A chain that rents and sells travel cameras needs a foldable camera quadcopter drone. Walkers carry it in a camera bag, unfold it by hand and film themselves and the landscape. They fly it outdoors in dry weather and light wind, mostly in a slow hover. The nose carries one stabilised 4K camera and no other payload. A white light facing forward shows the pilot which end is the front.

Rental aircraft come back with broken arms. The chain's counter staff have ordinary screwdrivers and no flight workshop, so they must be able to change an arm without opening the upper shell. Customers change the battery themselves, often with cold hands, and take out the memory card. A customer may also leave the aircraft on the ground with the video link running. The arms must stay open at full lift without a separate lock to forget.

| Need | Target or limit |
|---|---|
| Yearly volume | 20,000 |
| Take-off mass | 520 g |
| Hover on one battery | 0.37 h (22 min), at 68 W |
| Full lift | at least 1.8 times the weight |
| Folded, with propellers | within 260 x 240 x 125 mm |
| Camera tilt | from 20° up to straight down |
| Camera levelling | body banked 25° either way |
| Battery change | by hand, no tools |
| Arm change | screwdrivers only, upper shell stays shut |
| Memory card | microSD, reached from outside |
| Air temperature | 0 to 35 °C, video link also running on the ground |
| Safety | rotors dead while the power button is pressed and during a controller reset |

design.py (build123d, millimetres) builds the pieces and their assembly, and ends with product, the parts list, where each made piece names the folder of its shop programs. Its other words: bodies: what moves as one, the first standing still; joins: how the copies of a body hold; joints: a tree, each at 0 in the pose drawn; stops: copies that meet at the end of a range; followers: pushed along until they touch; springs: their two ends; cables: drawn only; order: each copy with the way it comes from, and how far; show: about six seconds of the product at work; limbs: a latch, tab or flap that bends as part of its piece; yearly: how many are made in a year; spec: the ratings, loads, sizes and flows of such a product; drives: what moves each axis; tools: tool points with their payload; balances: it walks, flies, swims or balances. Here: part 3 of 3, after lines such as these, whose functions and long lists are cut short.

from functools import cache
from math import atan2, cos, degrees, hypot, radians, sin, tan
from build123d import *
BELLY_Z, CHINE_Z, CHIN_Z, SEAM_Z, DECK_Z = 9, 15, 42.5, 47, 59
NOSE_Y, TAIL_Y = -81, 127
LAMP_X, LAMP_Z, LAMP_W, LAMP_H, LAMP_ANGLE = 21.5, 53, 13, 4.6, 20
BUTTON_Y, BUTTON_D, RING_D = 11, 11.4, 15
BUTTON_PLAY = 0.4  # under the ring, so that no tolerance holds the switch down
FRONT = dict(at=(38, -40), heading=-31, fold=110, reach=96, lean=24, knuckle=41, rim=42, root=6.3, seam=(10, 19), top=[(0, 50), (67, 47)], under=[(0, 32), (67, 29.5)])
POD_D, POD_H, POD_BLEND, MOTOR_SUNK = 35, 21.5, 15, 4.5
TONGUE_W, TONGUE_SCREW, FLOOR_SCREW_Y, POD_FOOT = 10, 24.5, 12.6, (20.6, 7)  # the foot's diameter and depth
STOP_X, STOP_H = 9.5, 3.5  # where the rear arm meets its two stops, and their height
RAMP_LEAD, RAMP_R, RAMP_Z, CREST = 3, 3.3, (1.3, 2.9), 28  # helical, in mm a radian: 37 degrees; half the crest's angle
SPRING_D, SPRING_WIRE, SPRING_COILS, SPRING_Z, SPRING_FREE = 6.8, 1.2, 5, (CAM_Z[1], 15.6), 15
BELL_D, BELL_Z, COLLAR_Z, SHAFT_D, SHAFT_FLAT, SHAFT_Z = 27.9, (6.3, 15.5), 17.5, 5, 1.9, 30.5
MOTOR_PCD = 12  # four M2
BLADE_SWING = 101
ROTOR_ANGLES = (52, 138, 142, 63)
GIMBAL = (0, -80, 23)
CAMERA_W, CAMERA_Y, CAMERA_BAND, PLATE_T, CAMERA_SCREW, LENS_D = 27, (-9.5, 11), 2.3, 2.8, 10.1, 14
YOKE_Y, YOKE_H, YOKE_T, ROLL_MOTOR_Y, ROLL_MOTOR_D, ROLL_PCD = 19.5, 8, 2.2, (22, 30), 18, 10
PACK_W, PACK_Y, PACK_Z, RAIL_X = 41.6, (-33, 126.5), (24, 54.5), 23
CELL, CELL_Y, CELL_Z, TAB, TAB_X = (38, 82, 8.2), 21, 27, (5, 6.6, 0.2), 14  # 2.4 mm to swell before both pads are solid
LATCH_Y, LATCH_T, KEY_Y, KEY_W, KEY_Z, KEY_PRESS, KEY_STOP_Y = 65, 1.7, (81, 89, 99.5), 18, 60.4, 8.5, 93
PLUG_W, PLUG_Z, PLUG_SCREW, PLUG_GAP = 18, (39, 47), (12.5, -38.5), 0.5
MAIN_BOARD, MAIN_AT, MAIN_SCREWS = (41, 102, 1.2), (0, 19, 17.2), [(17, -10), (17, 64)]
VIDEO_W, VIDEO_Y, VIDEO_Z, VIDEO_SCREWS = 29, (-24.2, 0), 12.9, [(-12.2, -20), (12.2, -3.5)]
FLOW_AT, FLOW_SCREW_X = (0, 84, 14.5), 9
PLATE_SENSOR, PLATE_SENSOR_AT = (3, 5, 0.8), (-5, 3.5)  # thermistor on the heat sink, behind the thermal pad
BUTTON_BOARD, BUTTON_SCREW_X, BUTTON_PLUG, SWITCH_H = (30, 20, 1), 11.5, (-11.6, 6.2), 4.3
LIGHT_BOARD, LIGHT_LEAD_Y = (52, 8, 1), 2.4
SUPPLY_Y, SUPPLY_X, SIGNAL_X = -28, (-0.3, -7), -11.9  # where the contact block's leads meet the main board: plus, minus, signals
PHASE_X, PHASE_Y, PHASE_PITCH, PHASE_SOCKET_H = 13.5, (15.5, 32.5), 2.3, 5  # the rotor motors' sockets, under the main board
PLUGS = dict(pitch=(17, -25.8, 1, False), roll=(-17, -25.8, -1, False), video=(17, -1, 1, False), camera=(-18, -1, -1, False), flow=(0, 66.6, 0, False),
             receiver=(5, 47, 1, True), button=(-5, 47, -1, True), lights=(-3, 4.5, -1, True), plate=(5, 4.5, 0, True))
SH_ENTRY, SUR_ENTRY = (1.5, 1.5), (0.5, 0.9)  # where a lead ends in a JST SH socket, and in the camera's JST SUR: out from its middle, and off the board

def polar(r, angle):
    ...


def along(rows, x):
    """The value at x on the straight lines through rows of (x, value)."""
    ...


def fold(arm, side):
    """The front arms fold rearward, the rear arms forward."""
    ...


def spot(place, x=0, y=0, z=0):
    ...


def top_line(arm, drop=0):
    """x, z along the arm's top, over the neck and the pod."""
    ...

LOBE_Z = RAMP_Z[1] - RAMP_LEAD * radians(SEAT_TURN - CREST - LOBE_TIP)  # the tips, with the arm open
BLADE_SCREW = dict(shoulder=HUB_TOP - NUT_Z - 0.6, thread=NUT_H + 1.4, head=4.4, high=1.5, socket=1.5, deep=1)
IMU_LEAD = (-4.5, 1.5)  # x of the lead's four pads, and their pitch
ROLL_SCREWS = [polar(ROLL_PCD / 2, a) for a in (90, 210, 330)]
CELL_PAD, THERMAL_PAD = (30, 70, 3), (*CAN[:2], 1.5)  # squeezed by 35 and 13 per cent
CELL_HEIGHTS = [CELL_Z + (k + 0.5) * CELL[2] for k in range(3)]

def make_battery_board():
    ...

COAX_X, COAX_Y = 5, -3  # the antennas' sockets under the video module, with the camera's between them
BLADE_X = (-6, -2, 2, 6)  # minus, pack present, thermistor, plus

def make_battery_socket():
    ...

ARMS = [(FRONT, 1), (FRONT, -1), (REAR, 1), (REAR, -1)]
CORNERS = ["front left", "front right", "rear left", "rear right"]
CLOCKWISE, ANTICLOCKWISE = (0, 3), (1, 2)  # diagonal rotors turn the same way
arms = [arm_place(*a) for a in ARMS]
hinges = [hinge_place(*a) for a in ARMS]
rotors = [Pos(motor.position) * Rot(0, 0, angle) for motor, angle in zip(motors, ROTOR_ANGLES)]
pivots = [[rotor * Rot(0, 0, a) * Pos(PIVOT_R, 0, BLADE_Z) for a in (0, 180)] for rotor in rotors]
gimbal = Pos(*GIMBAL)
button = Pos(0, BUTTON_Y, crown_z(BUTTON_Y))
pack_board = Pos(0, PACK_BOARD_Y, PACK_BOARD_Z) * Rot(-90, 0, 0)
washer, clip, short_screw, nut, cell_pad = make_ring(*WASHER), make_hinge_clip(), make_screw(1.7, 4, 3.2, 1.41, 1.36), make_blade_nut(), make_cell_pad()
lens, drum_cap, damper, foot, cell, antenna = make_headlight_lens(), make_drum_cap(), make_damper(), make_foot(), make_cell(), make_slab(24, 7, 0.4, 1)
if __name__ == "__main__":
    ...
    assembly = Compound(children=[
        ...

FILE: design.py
        *[Pos(0, CELL_Y, z) * Rot(0, 180 * k, 0) * cell for k, z in enumerate(CELL_HEIGHTS)],  # Cell
        *[Pos(0, CELL_Y, z) * cell_pad for z in (CELL_Z - CELL_PAD[2], CELL_Z + 3 * CELL[2])],  # Cell pad
        pack_board * make_battery_board(),  # Battery board-1
        make_battery_socket(),  # Battery socket-1
    ])

BLACK, SILVER, GREY, GLOSS = "#1c1d1f plastic", "#8f9297 paint", "#6c6f74 paint", "#0e0e10 plastic"
MOTOR, ROLL_MOTOR = "brushless outrunner motor 2204, 1100 KV, 12 slots, 14 poles, 11.1 V 7 A, D-shaft 5", "brushless gimbal motor 1503 with Hall sensors, 11.1 V 0.4 A, 8 mN m"
PITCH_MOTOR, IDLER, SWITCH = "brushless gimbal motor 1104 with Hall sensors, 11.1 V 0.3 A, 6 mN m", "flanged ball bearing MF128ZZ, 8 x 12 x 3.5", "tactile switch 6 x 6 x 4.3, surface mount, 1.6 N"
CAMERA = "4K camera module with M12 x 0.5 lens, 3.3 V 0.2 A"


def made(material, finish, *names):
    return {name: {"folder": name.lower().replace(" ", "_"), "material": material, "finish": finish} for name in names}

def bought(what, material, finish, grams, **more):
    return {"bought": what, "material": material, "finish": finish, "grams": grams, **more}


def tapped(d, pitch, start, end, male=False):
    return {"male": male, "d": d, "pitch": pitch, "from": list(start), "to": list(end)}


def copies(name, *numbers):
    return [f"{name}-{n}" for n in numbers]


def of_corner(name, k, count=1):
    """The copies of a piece that belong to one of the four arms."""
    return copies(name, *range(k * count + 1, k * count + count + 1))


PIECES = {
    **made("PC-ABS", BLACK, "Hull", "Mid frame", "Nose bezel", "Pod floor", "Camera housing", "Drum cap"),
    **made("PC-ABS", SILVER, "Top cover", "Front arm cover left", "Front arm cover right", "Rear arm cover"),
    **made("PC-ABS", "#c3c5c9 paint", "Front pod rim", "Rear pod rim"),
    **made("PC-ABS", GREY, "Tail cover", "Power button"),
    **made("PC-ABS", "#303134 plastic", "Camera plate"),
    **made("PC-ABS", GLOSS, "Button ring"),
    **made("PC-ABS V0", "#2a2b2e plastic", "Battery tray", "Battery lid"),
    **made("PC", "#f6f7fa plastic", "Headlight lens"),
    **made("PC", BLACK, "Gimbal mount"),
    **made("PA6-GF30", BLACK, "Front arm left", "Front arm right", "Rear arm left", "Rear arm right", "Blade CW", "Blade CCW"),
    **made("PA6-GF30", GLOSS, "Propeller hub"),
    **made("stainless steel 420", "stainless steel", "Cam seat", "Hinge cam"),
    **made("spring steel", "blackened steel", "Hinge spring"),
    **made("stainless steel 304", "stainless steel", "Hinge pin", "Blade screw"),
    **made("aluminium 6061-T6", "black anodised", "Propeller cap"),
    **made("aluminium 6063-T6", "grey anodised", "Heat sink"),
    **made("aluminium A380", "#232427 paint", "Gimbal yoke"),
    **made("aluminium 6061-T6", "aluminium", "Camera pivot"),
    **made("silicone", "grey rubber", "Thermal pad"),
    **made("foam", "black foam", "Cell pad"),
    **made("FR4", "black", "Main board", "Battery board", "Button board", "Light board", "IMU board"),
    "Motor base": bought(MOTOR, "aluminium 7075", "black anodised", 2.5, threads=[tapped(2, 0.4, (*polar(MOTOR_PCD / 2, a), 0), (*polar(MOTOR_PCD / 2, a), 4)) for a in range(45, 360, 90)]),
    "Motor stator": bought(MOTOR, "silicon steel", "blackened steel", 4.7),
    "Motor windings": bought(MOTOR, "copper", "copper", 4),
    "Motor bearing": bought(MOTOR, "bearing steel", "steel", 0.4),
    "Motor bell": bought(MOTOR, "aluminium and steel", "aluminium", 9, threads=[tapped(2.5, 0.45, (0, 0, SHAFT_Z), (0, 0, SHAFT_Z - 7.5))]),
    "Roll stator": bought(ROLL_MOTOR, "aluminium and copper", "black anodised", 3.5, threads=[tapped(1.6, 0.35, (u, ROLL_MOTOR_Y[1], v), (u, ROLL_MOTOR_Y[1] - 3.6, v)) for u, v in ROLL_SCREWS]),
    "Roll rotor": bought(ROLL_MOTOR, "aluminium and steel", "black anodised", 2.5, threads=[tapped(1.6, 0.35, (u, ROLL_MOTOR_Y[0], v), (u, ROLL_MOTOR_Y[0] + 3.4, v)) for u, v in ROLL_SCREWS]),
    "Pitch stator": bought(PITCH_MOTOR, "aluminium and copper", "black anodised", 2.5),
    "Pitch rotor": bought(PITCH_MOTOR, "aluminium and steel", "black anodised", 2),
    "Idler outer ring": bought(IDLER, "bearing steel", "steel", 0.75),
    "Idler inner ring": bought(IDLER, "bearing steel", "steel", 0.4),
    "Camera module": bought(CAMERA, "PC", GLOSS, 4),
    "Camera glass": bought(CAMERA, "glass", "#18263a plastic", 0.3),
    "Pivot sleeve": bought("slit silicone cable sleeve 6.5 x 5.5", "silicone", "black rubber", 0.1),
    "Damper": bought("silicone gimbal damping ball 7.4 x 7 with pull tail, 30 Shore A", "silicone", "grey rubber", 0.2),
    "Switch body": bought(SWITCH, "pa6", "black plastic", 0.25),
    "Switch plunger": bought(SWITCH, "pom", "grey plastic", 0.025),
    "Satellite receiver": bought("GNSS receiver with 18 mm patch antenna and compass, 5 V 50 mA", "ceramic", "#c9b08a plastic", 7),
    "Video module": bought("4K recorder with microSD holder and 5 GHz Wi-Fi video and control link module, 5 V 0.6 A", "FR4", "tin", 4),
    "Flow sensor": bought("optical-flow and time-of-flight module, 5 V 40 mA", "FR4", GLOSS, 1.5),
    "Antenna": bought("5 GHz self-adhesive foil antenna 24 x 7 with coax lead", "FR4", "black plastic", 0.2),
    "Plate sensor": bought("self-adhesive NTC thermistor 10 kilohm, 5 x 3 x 0.8, with lead", "ceramic", "black plastic", 0.1),
    "Cell": bought("lithium polymer pouch cell 823882, 3.7 V, 2850 mAh, 10 C, tabs", "aluminium foil", "aluminium", 46),
    "Contact block": bought("4-way battery blade plug, 30 A, with solder tags", "PBT", "black plastic", 2.5),
    "Battery socket": bought("4-way battery blade socket, 30 A, floating contacts, board mount", "PBT", "black plastic", 2),
    "Foot": {"bought": "FOOT 8x3"},
    **{name: {"bought": "TAPPING 2x6", "finish": "blackened steel"} for name in ("Light screw", "Cover screw", "Board screw", "Contact screw")},
    **{name: {"bought": "TAPPING 1.7x5", "finish": "blackened steel"} for name in ("Deck screw", "Flow screw", "Floor screw", "Tongue screw", "Sensor screw", "Camera screw")},
    "Belly screw": {"bought": "TAPPING 2x7", "finish": "blackened steel"},
    **{name: {"bought": "TAPPING 1.7x4.5"} for name in ("Sink screw", "Video screw")},
    "Hinge screw": {"bought": "TAPPING 1.7x4", "finish": "blackened steel"},
    "Hinge washer": {"bought": "ISO7089 M3"},
    "Hinge clip": {"bought": "DIN6799 2.3"},
    "Blade nut": {"bought": "ISO10511 M2"},
    "Motor screw": {"bought": "ISO7045 M2x5"},
    **{name: {"bought": "ISO7045 M1.6x5", "finish": "blackened steel"} for name in ("Mount screw", "Yoke screw")},
    "Cap screw": {"bought": "ISO7380 M2.5x8", "finish": "stainless steel"},
}
PIECES["Blade screw"]["threads"] = [tapped(2, 0.4, (0, 0, -BLADE_SCREW["shoulder"]), (0, 0, -BLADE_SCREW["shoulder"] - BLADE_SCREW["thread"]), True)]

ARM_COPIES = ["Front arm left-1", "Front arm right-1", "Rear arm left-1", "Rear arm right-1"]
COVER_COPIES = ["Front arm cover left-1", "Front arm cover right-1", *copies("Rear arm cover", 1, 2)]
RIM_COPIES = [*copies("Front pod rim", 1, 2), *copies("Rear pod rim", 1, 2)]
BLADE_COPIES = [copies("Blade CW", 1, 2), copies("Blade CCW", 1, 2), copies("Blade CCW", 3, 4), copies("Blade CW", 3, 4)]
PACK = ["Battery tray-1", "Battery lid-1", *copies("Cell", 1, 2, 3), *copies("Cell pad", 1, 2), "Battery board-1", "Battery socket-1"]
Z = [0, 0, 1]


def way(place, x=0, y=0, z=0):
    return tuple(Vector(spot(place, x, y, z)) - place.position)


def stowed(k):
    """Rotor and blades of one arm as they lie for folding: the hub across the arm, the blades side by side."""
    arm, side = ARMS[k]
    across = 90 - side * (90 - arm["heading"]) + 90 + (30 * side if arm is FRONT else 0) - ROTOR_ANGLES[k]
    turn, swing = (across + 90) % 180 - 90, 90 if (across + 90) % 360 < 180 else -90
    swing *= 1 if arm is FRONT else -1
    return {f"{CORNERS[k]} rotor": turn, f"{CORNERS[k]} blade 1": swing, f"{CORNERS[k]} blade 2": -swing}


bodies, joins, joints, stops, followers, springs, drives, order = {"body": ["Hull-1"]}, [], [], [], [], [], [], []
for k, corner in enumerate(CORNERS):
    n, hinge, angle, arm, rotor = k + 1, hinges[k], fold(*ARMS[k]), f"{corner} arm", f"{corner} rotor"
    fixed = [*of_corner("Motor base", k), *of_corner("Motor stator", k), *of_corner("Motor windings", k), *of_corner("Motor bearing", k, 2)]
    bodies[arm] = [ARM_COPIES[k], COVER_COPIES[k], RIM_COPIES[k], f"Pod floor-{n}", *of_corner("Floor screw", k, 2), f"Tongue screw-{n}", *fixed, *of_corner("Motor screw", k, 4), *[f"Antenna-{n}"] * (k < 2)]
    bodies[f"{corner} cam"] = [f"Hinge cam-{n}"]
    bodies[rotor] = [f"Motor bell-{n}", f"Propeller hub-{n}", f"Propeller cap-{n}", f"Cap screw-{n}", *of_corner("Blade screw", k, 2), *of_corner("Blade nut", k, 2)]
    joins += [[RIM_COPIES[k], ARM_COPIES[k], "glue"], [COVER_COPIES[k], ARM_COPIES[k], "glue"], [f"Hinge pin-{n}", f"Cam seat-{n}", "press"], *[[f"Antenna-{n}", ARM_COPIES[k], "glue"]] * (k < 2)]
    first = stowed(k) if k < 2 else {**stowed(k - 2), f"{CORNERS[k - 2]} fold": fold(*ARMS[k - 2]), **stowed(k)}
    joints += [
        {"name": f"{corner} fold", "type": "hinge", "on": "body", "moves": arm, "at": spot(hinge), "axis": way(hinge, z=1), "range": sorted((0, angle)), "holds_by": [f"Hinge cam-{n}", f"Cam seat-{n}"], "after": first},
        {"name": f"{corner} detent", "type": "slide", "on": arm, "moves": f"{corner} cam", "at": spot(hinge), "axis": way(hinge, z=1), "range": [0, RAMP_Z[1] - LOBE_Z + 0.1]},
        {"name": rotor, "type": "hinge", "on": arm, "moves": rotor, "at": spot(rotors[k]), "axis": Z},
    ]
    stops += [{"joint": f"{corner} fold", "at": end, "between": [ARM_COPIES[k], stop]} for end, stop in ((0, "Hull-1"), (angle, "Mid frame-1" if k < 2 else "Hull-1"))]
    followers.append({"joint": f"{corner} detent", "between": [f"Hinge cam-{n}", f"Cam seat-{n}"], "toward": -1})
    springs.append({"copy": f"Hinge spring-{n}", "from": [f"{corner} cam", spot(hinge, z=SPRING_Z[0])], "to": ["body", spot(hinge, z=SPRING_Z[1])]})
    drives.append({"joint": rotor, "by": [f"Motor stator-{n}", f"Motor bell-{n}"], "rated": 0.03, "peak": 0.05, "speed": 54000})  # 9,000 rpm; 8.7 mN m an ampere
    for j, blade in enumerate(BLADE_COPIES[k]):
        name = f"{corner} blade {j + 1}"
        bodies[name] = [blade]
        joints.append({"name": name, "type": "hinge", "on": rotor, "moves": name, "at": spot(pivots[k][j]), "axis": Z, "range": [-BLADE_SWING, BLADE_SWING], "holds_by": "load"})
        stops += [{"joint": name, "at": end, "between": [blade, f"Propeller hub-{n}"]} for end in (-BLADE_SWING, BLADE_SWING)]
    order += [
        {"group": f"motor {n}", "steps": [{"put": [*fixed, f"Motor bell-{n}"]}]},
        {"group": arm, "steps": [
            {"put": [ARM_COPIES[k]]},
            {"put": [f"@motor {n}"], "from": Z, "travel": 25},
            {"put": of_corner("Motor screw", k, 4), "from": [0, 0, -1], "travel": 30},
            {"put": [f"Pod floor-{n}"], "from": [0, 0, -1], "travel": 10},
            {"put": of_corner("Floor screw", k, 2), "from": [0, 0, -1], "travel": 12},
            *[{"put": [f"Antenna-{n}"], "from": Z, "travel": 25}] * (k < 2),
            {"put": [RIM_COPIES[k]], "from": Z, "travel": 40},
            {"put": [COVER_COPIES[k]], "from": Z, "travel": 20},
            {"put": [f"Tongue screw-{n}"], "from": Z, "travel": 12}]},
        {"group": f"cartridge {n}", "steps": [  # a hand press closes it; with the cam left on the crest it goes into the half-folded arm
            {"put": [f"Hinge pin-{n}"]},
            *[{"put": [f"{name}-{n}"], "from": way(hinge, z=1), "travel": 30} for name in ("Cam seat", "Hinge cam", "Hinge spring", "Hinge washer")],
            {"put": [f"Hinge clip-{n}"], "from": way(hinge, x=-1), "travel": 6}]},
        {"group": f"propeller {n}", "steps": [
            {"put": [f"Propeller hub-{n}"]},
            *[{"put": [blade], "from": way(at, x=1), "travel": 12} for blade, at in zip(BLADE_COPIES[k], pivots[k])],
            {"put": of_corner("Blade nut", k, 2), "from": [0, 0, -1], "travel": 6},
            {"put": of_corner("Blade screw", k, 2), "from": Z, "travel": 12}]},
    ]

bodies |= {
    "yoke": ["Gimbal yoke-1", "Roll rotor-1", *copies("Yoke screw", 1, 2, 3), "Pitch stator-1", "Idler outer ring-1", *copies("Drum cap", 1, 2)],
    "camera": ["Camera housing-1", "Camera plate-1", "Camera module-1", "Camera glass-1", "IMU board-1", *copies("Sensor screw", 1, 2), *copies("Camera screw", 1, 2, 3, 4), "Pitch rotor-1", "Idler inner ring-1", "Camera pivot-1", "Pivot sleeve-1"],
    "button": ["Power button-1", "Switch plunger-1"],
    "battery": PACK,
}
joins += [
    ["Button ring-1", "Top cover-1", "glue"], ["Switch body-1", "Button board-1", "solder"], ["Battery socket-1", "Battery board-1", "solder"],
    ["Battery lid-1", "Battery tray-1", "weld"],
    ["Thermal pad-1", "Heat sink-1", "glue"], ["Plate sensor-1", "Heat sink-1", "glue"], ["Cell pad-1", "Cell-1", "glue"], ["Cell pad-2", "Cell-3", "glue"],  # the pads are self-adhesive
    ["Cell-1", "Cell-2", "glue"], ["Cell-2", "Cell-3", "glue"], *[[name, "Battery board-1", "solder"] for name in copies("Cell", 1, 2, 3)],
    ["Pitch stator-1", "Gimbal yoke-1", "glue"], ["Idler outer ring-1", "Gimbal yoke-1", "press"], ["Pivot sleeve-1", "Camera pivot-1", "press"], ["Pitch rotor-1", "Camera housing-1", "glue"], ["Camera pivot-1", "Camera housing-1", "glue"],
    *[[name, "Gimbal yoke-1", "glue"] for name in copies("Drum cap", 1, 2)], *[[name, "Hull-1", "glue"] for name in copies("Foot", 1, 2, 3, 4)],
    *[[name, other, "snap"] for name in copies("Damper", 1, 2, 3, 4) for other in ("Hull-1", "Gimbal mount-1")],
]
joints += [
    {"name": "camera roll", "type": "hinge", "on": "body", "moves": "yoke", "at": GIMBAL, "axis": [0, 1, 0], "range": [-30, 30]},
    {"name": "camera pitch", "type": "hinge", "on": "yoke", "moves": "camera", "at": GIMBAL, "axis": [1, 0, 0], "range": [-25, 90]},
    {"name": "power", "type": "slide", "on": "body", "moves": "button", "at": spot(button), "axis": [0, 0, -1], "range": [-BUTTON_PLAY, 0.25], "holds_by": ["Switch plunger-1", "Switch body-1"]},
    {"name": "battery", "type": "slide", "on": "body", "moves": "battery", "at": [0, TAIL_Y, SEAM_Z], "axis": [0, 1, 0], "range": [0, 165], "comes_out": True, "after": {"latch": KEY_PRESS}},
]
stops += [{"joint": "power", "at": -BUTTON_PLAY, "between": ["Power button-1", "Button ring-1"]}, {"joint": "power", "at": 0.25, "between": ["Switch plunger-1", "Switch body-1"]}, {"joint": "battery", "at": 0, "between": ["Battery tray-1", "Hull-1"]}]
drives += [
    {"joint": "camera roll", "by": ["Roll stator-1", "Roll rotor-1"], "rated": 0.005, "peak": 0.008, "speed": 100},
    {"joint": "camera pitch", "by": ["Pitch stator-1", "Pitch rotor-1"], "rated": 0.004, "peak": 0.006, "speed": 100},
]


def put(names, direction, travel):
    return {"put": [names] if isinstance(names, str) else names, "from": direction, "travel": travel}


DOWN, AHEAD, BEHIND, LEFT, RIGHT = [0, 0, -1], [0, -1, 0], [0, 1, 0], [1, 0, 0], [-1, 0, 0]
ARM_WAYS = [polar(1, 0 if arm is FRONT else -5 * side) for arm, side in ARMS]  # a rear arm leaves its stop as it slides
order += [
    {"group": "nose", "steps": [{"put": ["Nose bezel-1"]}, put(copies("Headlight lens", 1, 2), BEHIND, 12), put("Light board-1", BEHIND, 8), put(copies("Light screw", 1, 2), BEHIND, 12)]},
    {"group": "switch", "steps": [{"put": ["Button board-1"]}, put(["Switch body-1", "Switch plunger-1"], Z, 8)]},
    {"group": "top", "steps": [{"put": ["Top cover-1"]}, put("Button ring-1", Z, 6), put("Power button-1", DOWN, 15)]},
    {"group": "upper body", "steps": [
        {"put": ["Mid frame-1"]}, put("@nose", AHEAD, 15),
        put("Satellite receiver-1", Z, 12), put("@switch", Z, 12), put(copies("Deck screw", 1, 2, 3, 4), Z, 12),
        put("@top", Z, 20), put("Tail cover-1", Z, 20), put(copies("Cover screw", *range(1, 9)), DOWN, 22)]},
    {"group": "camera", "steps": [
        {"put": ["Camera housing-1"]}, put("IMU board-1", AHEAD, 22), put(["Camera module-1", "Camera glass-1"], AHEAD, 22), put(copies("Sensor screw", 1, 2), AHEAD, 26),
        put("Camera plate-1", AHEAD, 8), put(copies("Camera screw", 1, 2, 3, 4), AHEAD, 10)]},
    {"group": "gimbal", "steps": [
        {"put": ["Gimbal mount-1"]}, put(["Roll stator-1", "Roll rotor-1"], AHEAD, 30), put(copies("Mount screw", 1, 2, 3), BEHIND, 10),
        put("Gimbal yoke-1", AHEAD, 25), put(copies("Yoke screw", 1, 2, 3), AHEAD, 35), put("@camera", AHEAD, 30),
        put(["Pitch stator-1", "Pitch rotor-1"], LEFT, 16), put(["Idler outer ring-1", "Idler inner ring-1"], RIGHT, 12), put("Camera pivot-1", RIGHT, 16), put("Pivot sleeve-1", RIGHT, 16),
        put("Drum cap-1", LEFT, 6), put("Drum cap-2", RIGHT, 6), put(copies("Damper", 1, 2, 3, 4), Z, 8)]},
    {"group": "core pack", "steps": [  # the tabs are soldered in their slots on the bench
        {"put": ["Battery board-1"]}, put("Battery socket-1", AHEAD, 8), *[put(name, BEHIND, 8) for name in copies("Cell", 1, 2, 3)], put("Cell pad-1", DOWN, 6), put("Cell pad-2", Z, 6)]},
    {"group": "battery", "steps": [{"put": ["Battery tray-1"]}, put("@core pack", Z, 30), put("Battery lid-1", Z, 15)]},
    {"group": "hatch", "steps": [{"put": ["Heat sink-1"]}, put("Thermal pad-1", Z, 6), put("Plate sensor-1", Z, 6)]},
    {"put": ["Hull-1"]}, put(copies("Foot", 1, 2, 3, 4), DOWN, 8),
    put(["Video module-1", "Flow sensor-1"], Z, 50), put([*copies("Video screw", 1, 2), *copies("Flow screw", 1, 2)], Z, 50),
    # The contact block's leads are soldered to the main board on the bench
    put("Main board-1", Z, 45), put(copies("Board screw", 1, 2, 3, 4), Z, 45), put("Contact block-1", Z, 25), put(copies("Contact screw", 1, 2), Z, 25),
    # The gimbal is hung and plugged in while the hull is open
    put("@gimbal", DOWN, 60), put("@upper body", Z, 30), put(copies("Belly screw", *range(1, 7)), DOWN, 50),
    # Each arm goes in sideways, leads first, and comes out again with one screw
    *[step for k, hinge in enumerate(hinges) for step in (
        put(f"@{CORNERS[k]} arm", way(arms[k], *ARM_WAYS[k]), 35), put(f"@cartridge {k + 1}", way(hinge, z=-1), 40), put(f"Hinge screw-{k + 1}", way(hinge, z=-1), 20))],
    # The leads of arms, camera, upper body and plate sensor are plugged in through the hatch before it is shut
    put("@hatch", DOWN, 12), put(copies("Sink screw", 1, 2, 3), DOWN, 12), put("@battery", BEHIND, 165),
    *[put(f"@propeller {n}", Z, 20) for n in (1, 2, 3, 4)], put(copies("Propeller cap", 1, 2, 3, 4), Z, 10), put(copies("Cap screw", 1, 2, 3, 4), Z, 14),
]

# Supply and leads
# 11.1 V, 29 A at most: three cells > tabs > protection board with a 30 A fuse > socket > contact block > two 16 AWG leads > main board J1, J2.
# Drive rail, behind two 50 A load switches that are off unless the processor holds DRIVES_ON high:
#   Each rotor motor: controller U11 to U14, six 13 A transistors and a 5 milliohm shunt that limits it to 7 A > keyed socket J11 to J14 > three 24 AWG wires with a slack loop.
#   Pitch and roll motor (0.3 and 0.4 A, Hall sensors inside): drivers U21, U22 > J21, J22 > thin cables.
# 5 V, 2 A, from converter U2: video module (J3), satellite receiver (J4), flow sensor (J5), headlights (J6).
#   The camera hangs on the video module by micro-coax through the hollow pivot; the two antennas plug in beside it.
# 3.3 V, 0.6 A, from regulator U3: processor, inertial sensor, barometer, Hall sensors, and the camera's own inertial sensor (J23).
#   J23 is a JST SUR, the other small sockets are JST SH: the camera sensor's lead mates with no 5 V socket.
#   J8 reads the thermistor on the heat sink, which 5 V doesn't harm. The processor throttles the video module to hold the plate at 48 °C;
#   if that fails or J8 is open, and the rotors are stopped, it lets U2 go. With J8 open the rotors don't start.
# The button (J7) starts U2, and the processor keeps it on. While pressed it opens the load switches by itself; held for two seconds it resets the processor.
#   DRIVES_ON, DRIVE_RUN and GIMBAL_ON are active high and pulled down: off, in reset or without 3.3 V, all six drives are dead.
BOARD_TOP = MAIN_AT[2] + MAIN_BOARD[2]
WIRE_D, WIRE_PITCH = 1.1, 1.25


def lead(d, finish, *points):
    """A cable through (body, point) or (body, point, direction); without one it runs on evenly."""
    spots = [Vector(p[1]) for p in points]
    ways = [(b - a).normalized() for a, b in zip(spots, spots[1:])]
    smooth = [ways[0], *(a + b for a, b in zip(ways, ways[1:])), ways[-1]]
    return {"d": d, "finish": finish, "through": [[p[0], tuple(p[1]), tuple((Vector(p[2]) if len(p) > 2 else w).normalized())] for p, w in zip(points, smooth)]}


def ribbon(finishes, across, *points):
    """Wires of 0.7 side by side."""
    shifts = [Vector(across).normalized() * 0.75 * (k - (len(finishes) - 1) / 2) for k in range(len(finishes))]
    return [lead(0.7, f"{finish} rubber", *[(p[0], Vector(p[1]) + shift, *p[2:]) for p in points]) for finish, shift in zip(finishes, shifts)]


def on(body, *points, side=1):
    return [(body, (side * p[0], *p[1:3]), *[(side * w[0], *w[1:]) for w in p[3:]]) for p in points]


def in_arm(k, *points):
    side = ARMS[k][1]
    return [(f"{CORNERS[k]} arm", spot(arms[k], x, side * y, z), *[way(arms[k], u, side * v, w) for u, v, w in more]) for x, y, z, *more in points]


def plug(name, entry=SH_ENTRY):
    """Into a side-entry socket, seen as on the left."""
    (x, y, side, under), (out, high) = PLUGS[name], entry
    return abs(x) + out * abs(side), y + out * (not side), MAIN_AT[2] - high if under else BOARD_TOP + high, (-1, 0, 0) if side else (0, -1, 0)


def phase_wire(k, j):
    (arm, side), o = ARMS[k], (j - 1) * WIRE_PITCH
    reach, deck, level = arm["reach"], arm["rim"] - MOTOR_SUNK, lambda x: along(top_line(arm), x) - 10
    start = [(reach - 8.6, o, deck + 0.75, (-1, 0, 0)), (reach - 15, o, deck + 0.8, (-1, 0.1, 0)), (reach - TONGUE_SCREW, 4.6 + o, deck - 1.5), (52, 5 + o, level(52)), (32, 5.2 + 0.7 * o, level(32) + 0.7 * o)]
    y, z = PHASE_Y[k // 2] + (j - 1) * PHASE_PITCH, MAIN_AT[2] - PHASE_SOCKET_H + 1
    if arm is FRONT:
        root = [(19, 5.4, 38.5 + o), (11.5, 8.6, 38.5 + o), (5, 11.4, 38 + o)]
        inside = [(34, -28.5, 36 + o), (28, -26, 31 + o), (26.5 + 0.7 * o, -16, 24 + 0.7 * o), (24 + o, -4, 16), (22.2 + 0.7 * o, y - 8, z), (19.8, y - 1.6, z)]
    else:
        root = [(15, 5.2, 31 + o), (STOP_X, 5, 31 + o, (-1, 0, 0)), (4, 6.2, 31 + o), (0, 7, 31 + o, (-1, 0.1, 0)), (-4.5, 8.2, 31 + o)]
        loop = [(37, 61, 31 + o, (-1, 0, 0.1)), (31.5, 60.3, 33 + o), (28.4 + 0.7 * o, 56.5, 38 + 0.7 * o), (28.4 + o, 50.5, 41), (28.4 + o, 45, 37), (28 + 0.7 * o, 42, 28 - 0.7 * o)]  # folding draws 12 mm out of it
        inside = [*loop, (25.5, y + 5, 18), (21, y + 1, z + 0.4)]
    return lead(WIRE_D, "black rubber", *in_arm(k, *start, *root), *on("body", *inside, (PHASE_X + 1, y, z, (-1, 0, 0)), side=side))


def in_gimbal(body, *points, side=1):
    return on(body, *((x, y + GIMBAL[1], z + GIMBAL[2], *more) for x, y, z, *more in points), side=side)


def from_drum(side, o=0):
    """From a drum along the yoke to the roll motor, through a free bight that spans 9 to 16 as it rolls, and up through the mount and the bay's roof."""
    return [*in_gimbal("yoke", (24.2, 9, o, (0, 1, 0)), (20.5, 17, o), (18.3, 22.6, o), (13.5, 25, o - 0.5, (-0.6, 0.7, -0.3)), side=side),
            *in_gimbal("body", (12 + o, 34, 6, (0, 0, 1)), (10.5 + o, 29.5, 12), (8 + o, 24, 13), (3 + o, 19, 18), (3 + o, 17.5, 29, (0, 0, 1)), side=side)]


def beside_contacts(side, x):
    """Over the bay, and down between the battery's nose and the front hinge."""
    return on("body", (x, -57, 56.2), (x + 3, -49, 56.4), (13, -42.5, 55.5), (18, -39.5, 48), (19, -39, 34), (22.3, -35, 26), side=side)


def to_front_plug(name, x):
    side, y = PLUGS[name][2], PLUGS[name][1]
    return [*beside_contacts(side, x), *on("body", (24, y - 3, 21), plug(name), side=side)]


def down_the_flank(y, name):
    side, (_, end, z, _) = PLUGS[name][2], plug(name)
    return on("body", (25.5, y, 54, (0, 0, -1)), (25.5, (y + end) / 2, 33), (24.5, end, 19.5), (19.5, end, z), plug(name), side=side)


MODULE_Z, COAX_Z = DECK_Z + 2.6, VIDEO_Z - 1.5
cables = [
    *[phase_wire(k, j) for k in range(4) for j in range(3)],
    *[lead(0.8, "grey rubber", *in_arm(k, (40, 1, 33), (30, 4.5, 34), (20, 5.6, 35.5), (11.5, 8.4, 35.8), (5, 11.4, 35.4)), *on("body", (33, -28.6, 33.2), (28.6, -27, 31.5), (27.5, -21, 25), (27.5, -10, 19), (22, -1, 12.5), (12, 0.4, COAX_Z), (COAX_X, COAX_Y, COAX_Z), side=ARMS[k][1])) for k in (0, 1)],
    *[lead(2.4, finish, *on("body", (tag, -38, PLUG_Z[0] - 2.5, (0, 0, -1)), ((tag + x) / 2, -37.5, 25), (x, SUPPLY_Y, BOARD_TOP + 1.25, (0, 1, 0)))) for tag, x, finish in zip((BLADE_X[3], BLADE_X[0]), SUPPLY_X, ("red rubber", "black rubber"))],
    *[lead(0.9, "white rubber", *on("body", (tag, -38, PLUG_Z[0] - 2.5, (0, 0, -1)), (tag - 4, -34.6, 27), (-9.8, -32.5, 22.4), (SIGNAL_X, SUPPLY_Y + tag / 2, BOARD_TOP + 0.5, (-0.2, 1, -0.3)))) for tag in BLADE_X[1:3]],
    lead(1, "black rubber", *in_gimbal("camera", (-7.5, 4, -0.6), (-11.5, 0, -0.6, (-1, 0, 0)), (-21.6, 0, -0.6, (-1, 0, 0))), *in_gimbal("yoke", (-24.6, 3.2, -0.6, (0, 1, 0))), *from_drum(-1, -0.6), *beside_contacts(-1, 3),
         *on("body", (-23.5, -29, 17), (-20.5, -20, 12), (-15, -14.5, COAX_Z), (-11, -6.5, COAX_Z), (-1, COAX_Y - 1.6, COAX_Z))),
    lead(1, "grey rubber", *in_gimbal("camera", (IMU_LEAD[0], 7.2, 2.5, (0, 0, 1)), (-4.8, 6.6, 7.8), (-6.5, 2.8, 8.6), (-8, 0.4, 5), (-12, 0, 0.6, (-1, 0, 0)), (-21.6, 0, 0.6, (-1, 0, 0))), *in_gimbal("yoke", (-24.6, 3.2, 0.6, (0, 1, 0))), *from_drum(-1, 0.6),
         *beside_contacts(-1, 4.2), *on("body", (25, -20, 24), (24.5, -5, 20.5), plug("camera", SUR_ENTRY), side=-1)),
    lead(1.1, "black rubber", *in_gimbal("yoke", (24.2, 6.8, 0, (0, 1, 0))), *from_drum(1), *to_front_plug("pitch", 4)),
    *ribbon(("black", "black"), LEFT, *in_gimbal("body", (0, 28, 9, (0, -0.3, 1)), (0, 20, 18), (0, 17.5, 29, (0, 0, 1))), *to_front_plug("roll", 1.5)),  # phases, Hall sensors
    *ribbon(("red", "black"), LEFT, *on("body", (0, NOSE_Y, LAMP_Z + LIGHT_LEAD_Y, (0, 1, 0)), (0, -76, 55.5), (4.5, -67, 56.6), (6.5, -57, 57.2), (8.6, -48, 57.2), (15, -41.6, 56.8), (23, -37, 52), (25.3, -30, 45), (25, -20, 36), (24.5, -2, 24), (23.5, 3.5, 18.5), (18.5, 4.5, 15.7), plug("lights"), side=-1)),
    *ribbon(("red", "black", "white", "white"), BEHIND, *on("body", (VIDEO_W / 2 - 1, -1, VIDEO_Z + 1.5, (1, 0, 0)), (21.5, -1, 14.4, (1, 0, 0)), (24.3, -1, 17.15, (0, 0, 1)), (21.5, -1, 19.9, (-1, 0, 0)), plug("video"))),
    *ribbon(("red", "black", "white", "white", "grey", "grey"), BEHIND, *on("body", (9, 40, MODULE_Z + 0.3, (1, 0, 0)), (19, 41, MODULE_Z + 0.2)), *down_the_flank(43, "receiver")),
    *ribbon(("red", "white", "black"), BEHIND, *on("body", (BUTTON_PLUG[0] - 2, BUTTON_Y + BUTTON_PLUG[1], MODULE_Z + 0.8, (-1, 0, 0)), (-20, 21, MODULE_Z)), *down_the_flank(30, "button")),
    *ribbon(("red", "black", "white", "white"), LEFT, *on("body", (0, FLOW_AT[1] - 5, FLOW_AT[2] + 1.3), (0, 73, 19.5), plug("flow"))),
    lead(1, "white rubber", *on("body", (PLATE_SENSOR_AT[0], PLATE_SENSOR_AT[1] + 1, BELLY_Z + 1.35, (0, 1, 0)), (-5, 21, 10.4), (0, 28, 10.7), (5, 21, 11.2), plug("plate"))),  # its loop lets the open hatch lie aside on the belly
]


def spin(turns):
    return {f"{corner} rotor": 360 * turns * (-1 if k in CLOCKWISE else 1) for k, corner in enumerate(CORNERS)}


STOWED = {name: value for k in range(4) for name, value in stowed(k).items()}
product = {
    "name": "Folding camera quadcopter",
    "yearly": 20000,
    "pieces": PIECES,
    "bodies": bodies,
    "joins": joins,
    "joints": joints,
    "stops": stops,
    "followers": followers,
    "springs": springs,
    # The latch bends along its whole spring, not at one root, and ends on a wall of the tray to which its lid is welded
    "limbs": [{"name": "latch", "of": "Battery lid-1", "box": [[-KEY_W / 2 - 0.9, LATCH_Y + 0.5, PACK_Z[1] - LATCH_T - 0.3], [KEY_W / 2 + 0.9, KEY_Y[2] + 0.9, KEY_Z + 1]], "at": [0, LATCH_Y + 0.5, PACK_Z[1] - LATCH_T / 2], "axis": [-1, 0, 0], "range": [0, KEY_PRESS]}],
    "drives": drives,
    "tools": [{"on": "Camera glass-1", "at": spot(gimbal, y=CAMERA_Y[0] - PLATE_T), "payload_kg": 0}],  # it carries only its own camera
    "balances": True,
    "cables": cables,
    "order": order,
    "show": [
        {"move": {"power": 0.25}, "seconds": 0.2},
        {"move": {"power": 0}, "light": True, "seconds": 0.2},
        {"move": {**spin(2), "camera pitch": 90}, "seconds": 1.2, "steady": True},
        {"move": {**spin(4), "camera pitch": 0, "camera roll": 25}, "seconds": 1, "steady": True},
        {"move": {**spin(5), "camera roll": -25}, "seconds": 0.6, "steady": True},
        {"move": {**{name: value + spin(5).get(name, 0) for name, value in STOWED.items()}, "camera roll": 0}, "seconds": 0.9},
        {"move": {f"{CORNERS[k]} fold": fold(*ARMS[k]) for k in (0, 1)}, "seconds": 1.1},
        {"move": {f"{CORNERS[k]} fold": fold(*ARMS[k]) for k in (2, 3)}, "seconds": 1.1},
    ],
    "spec": {
        "grams": 520,
        "volts": 11.1, "watts": 68, "run_hours": 0.37,  # in hover
    },
}
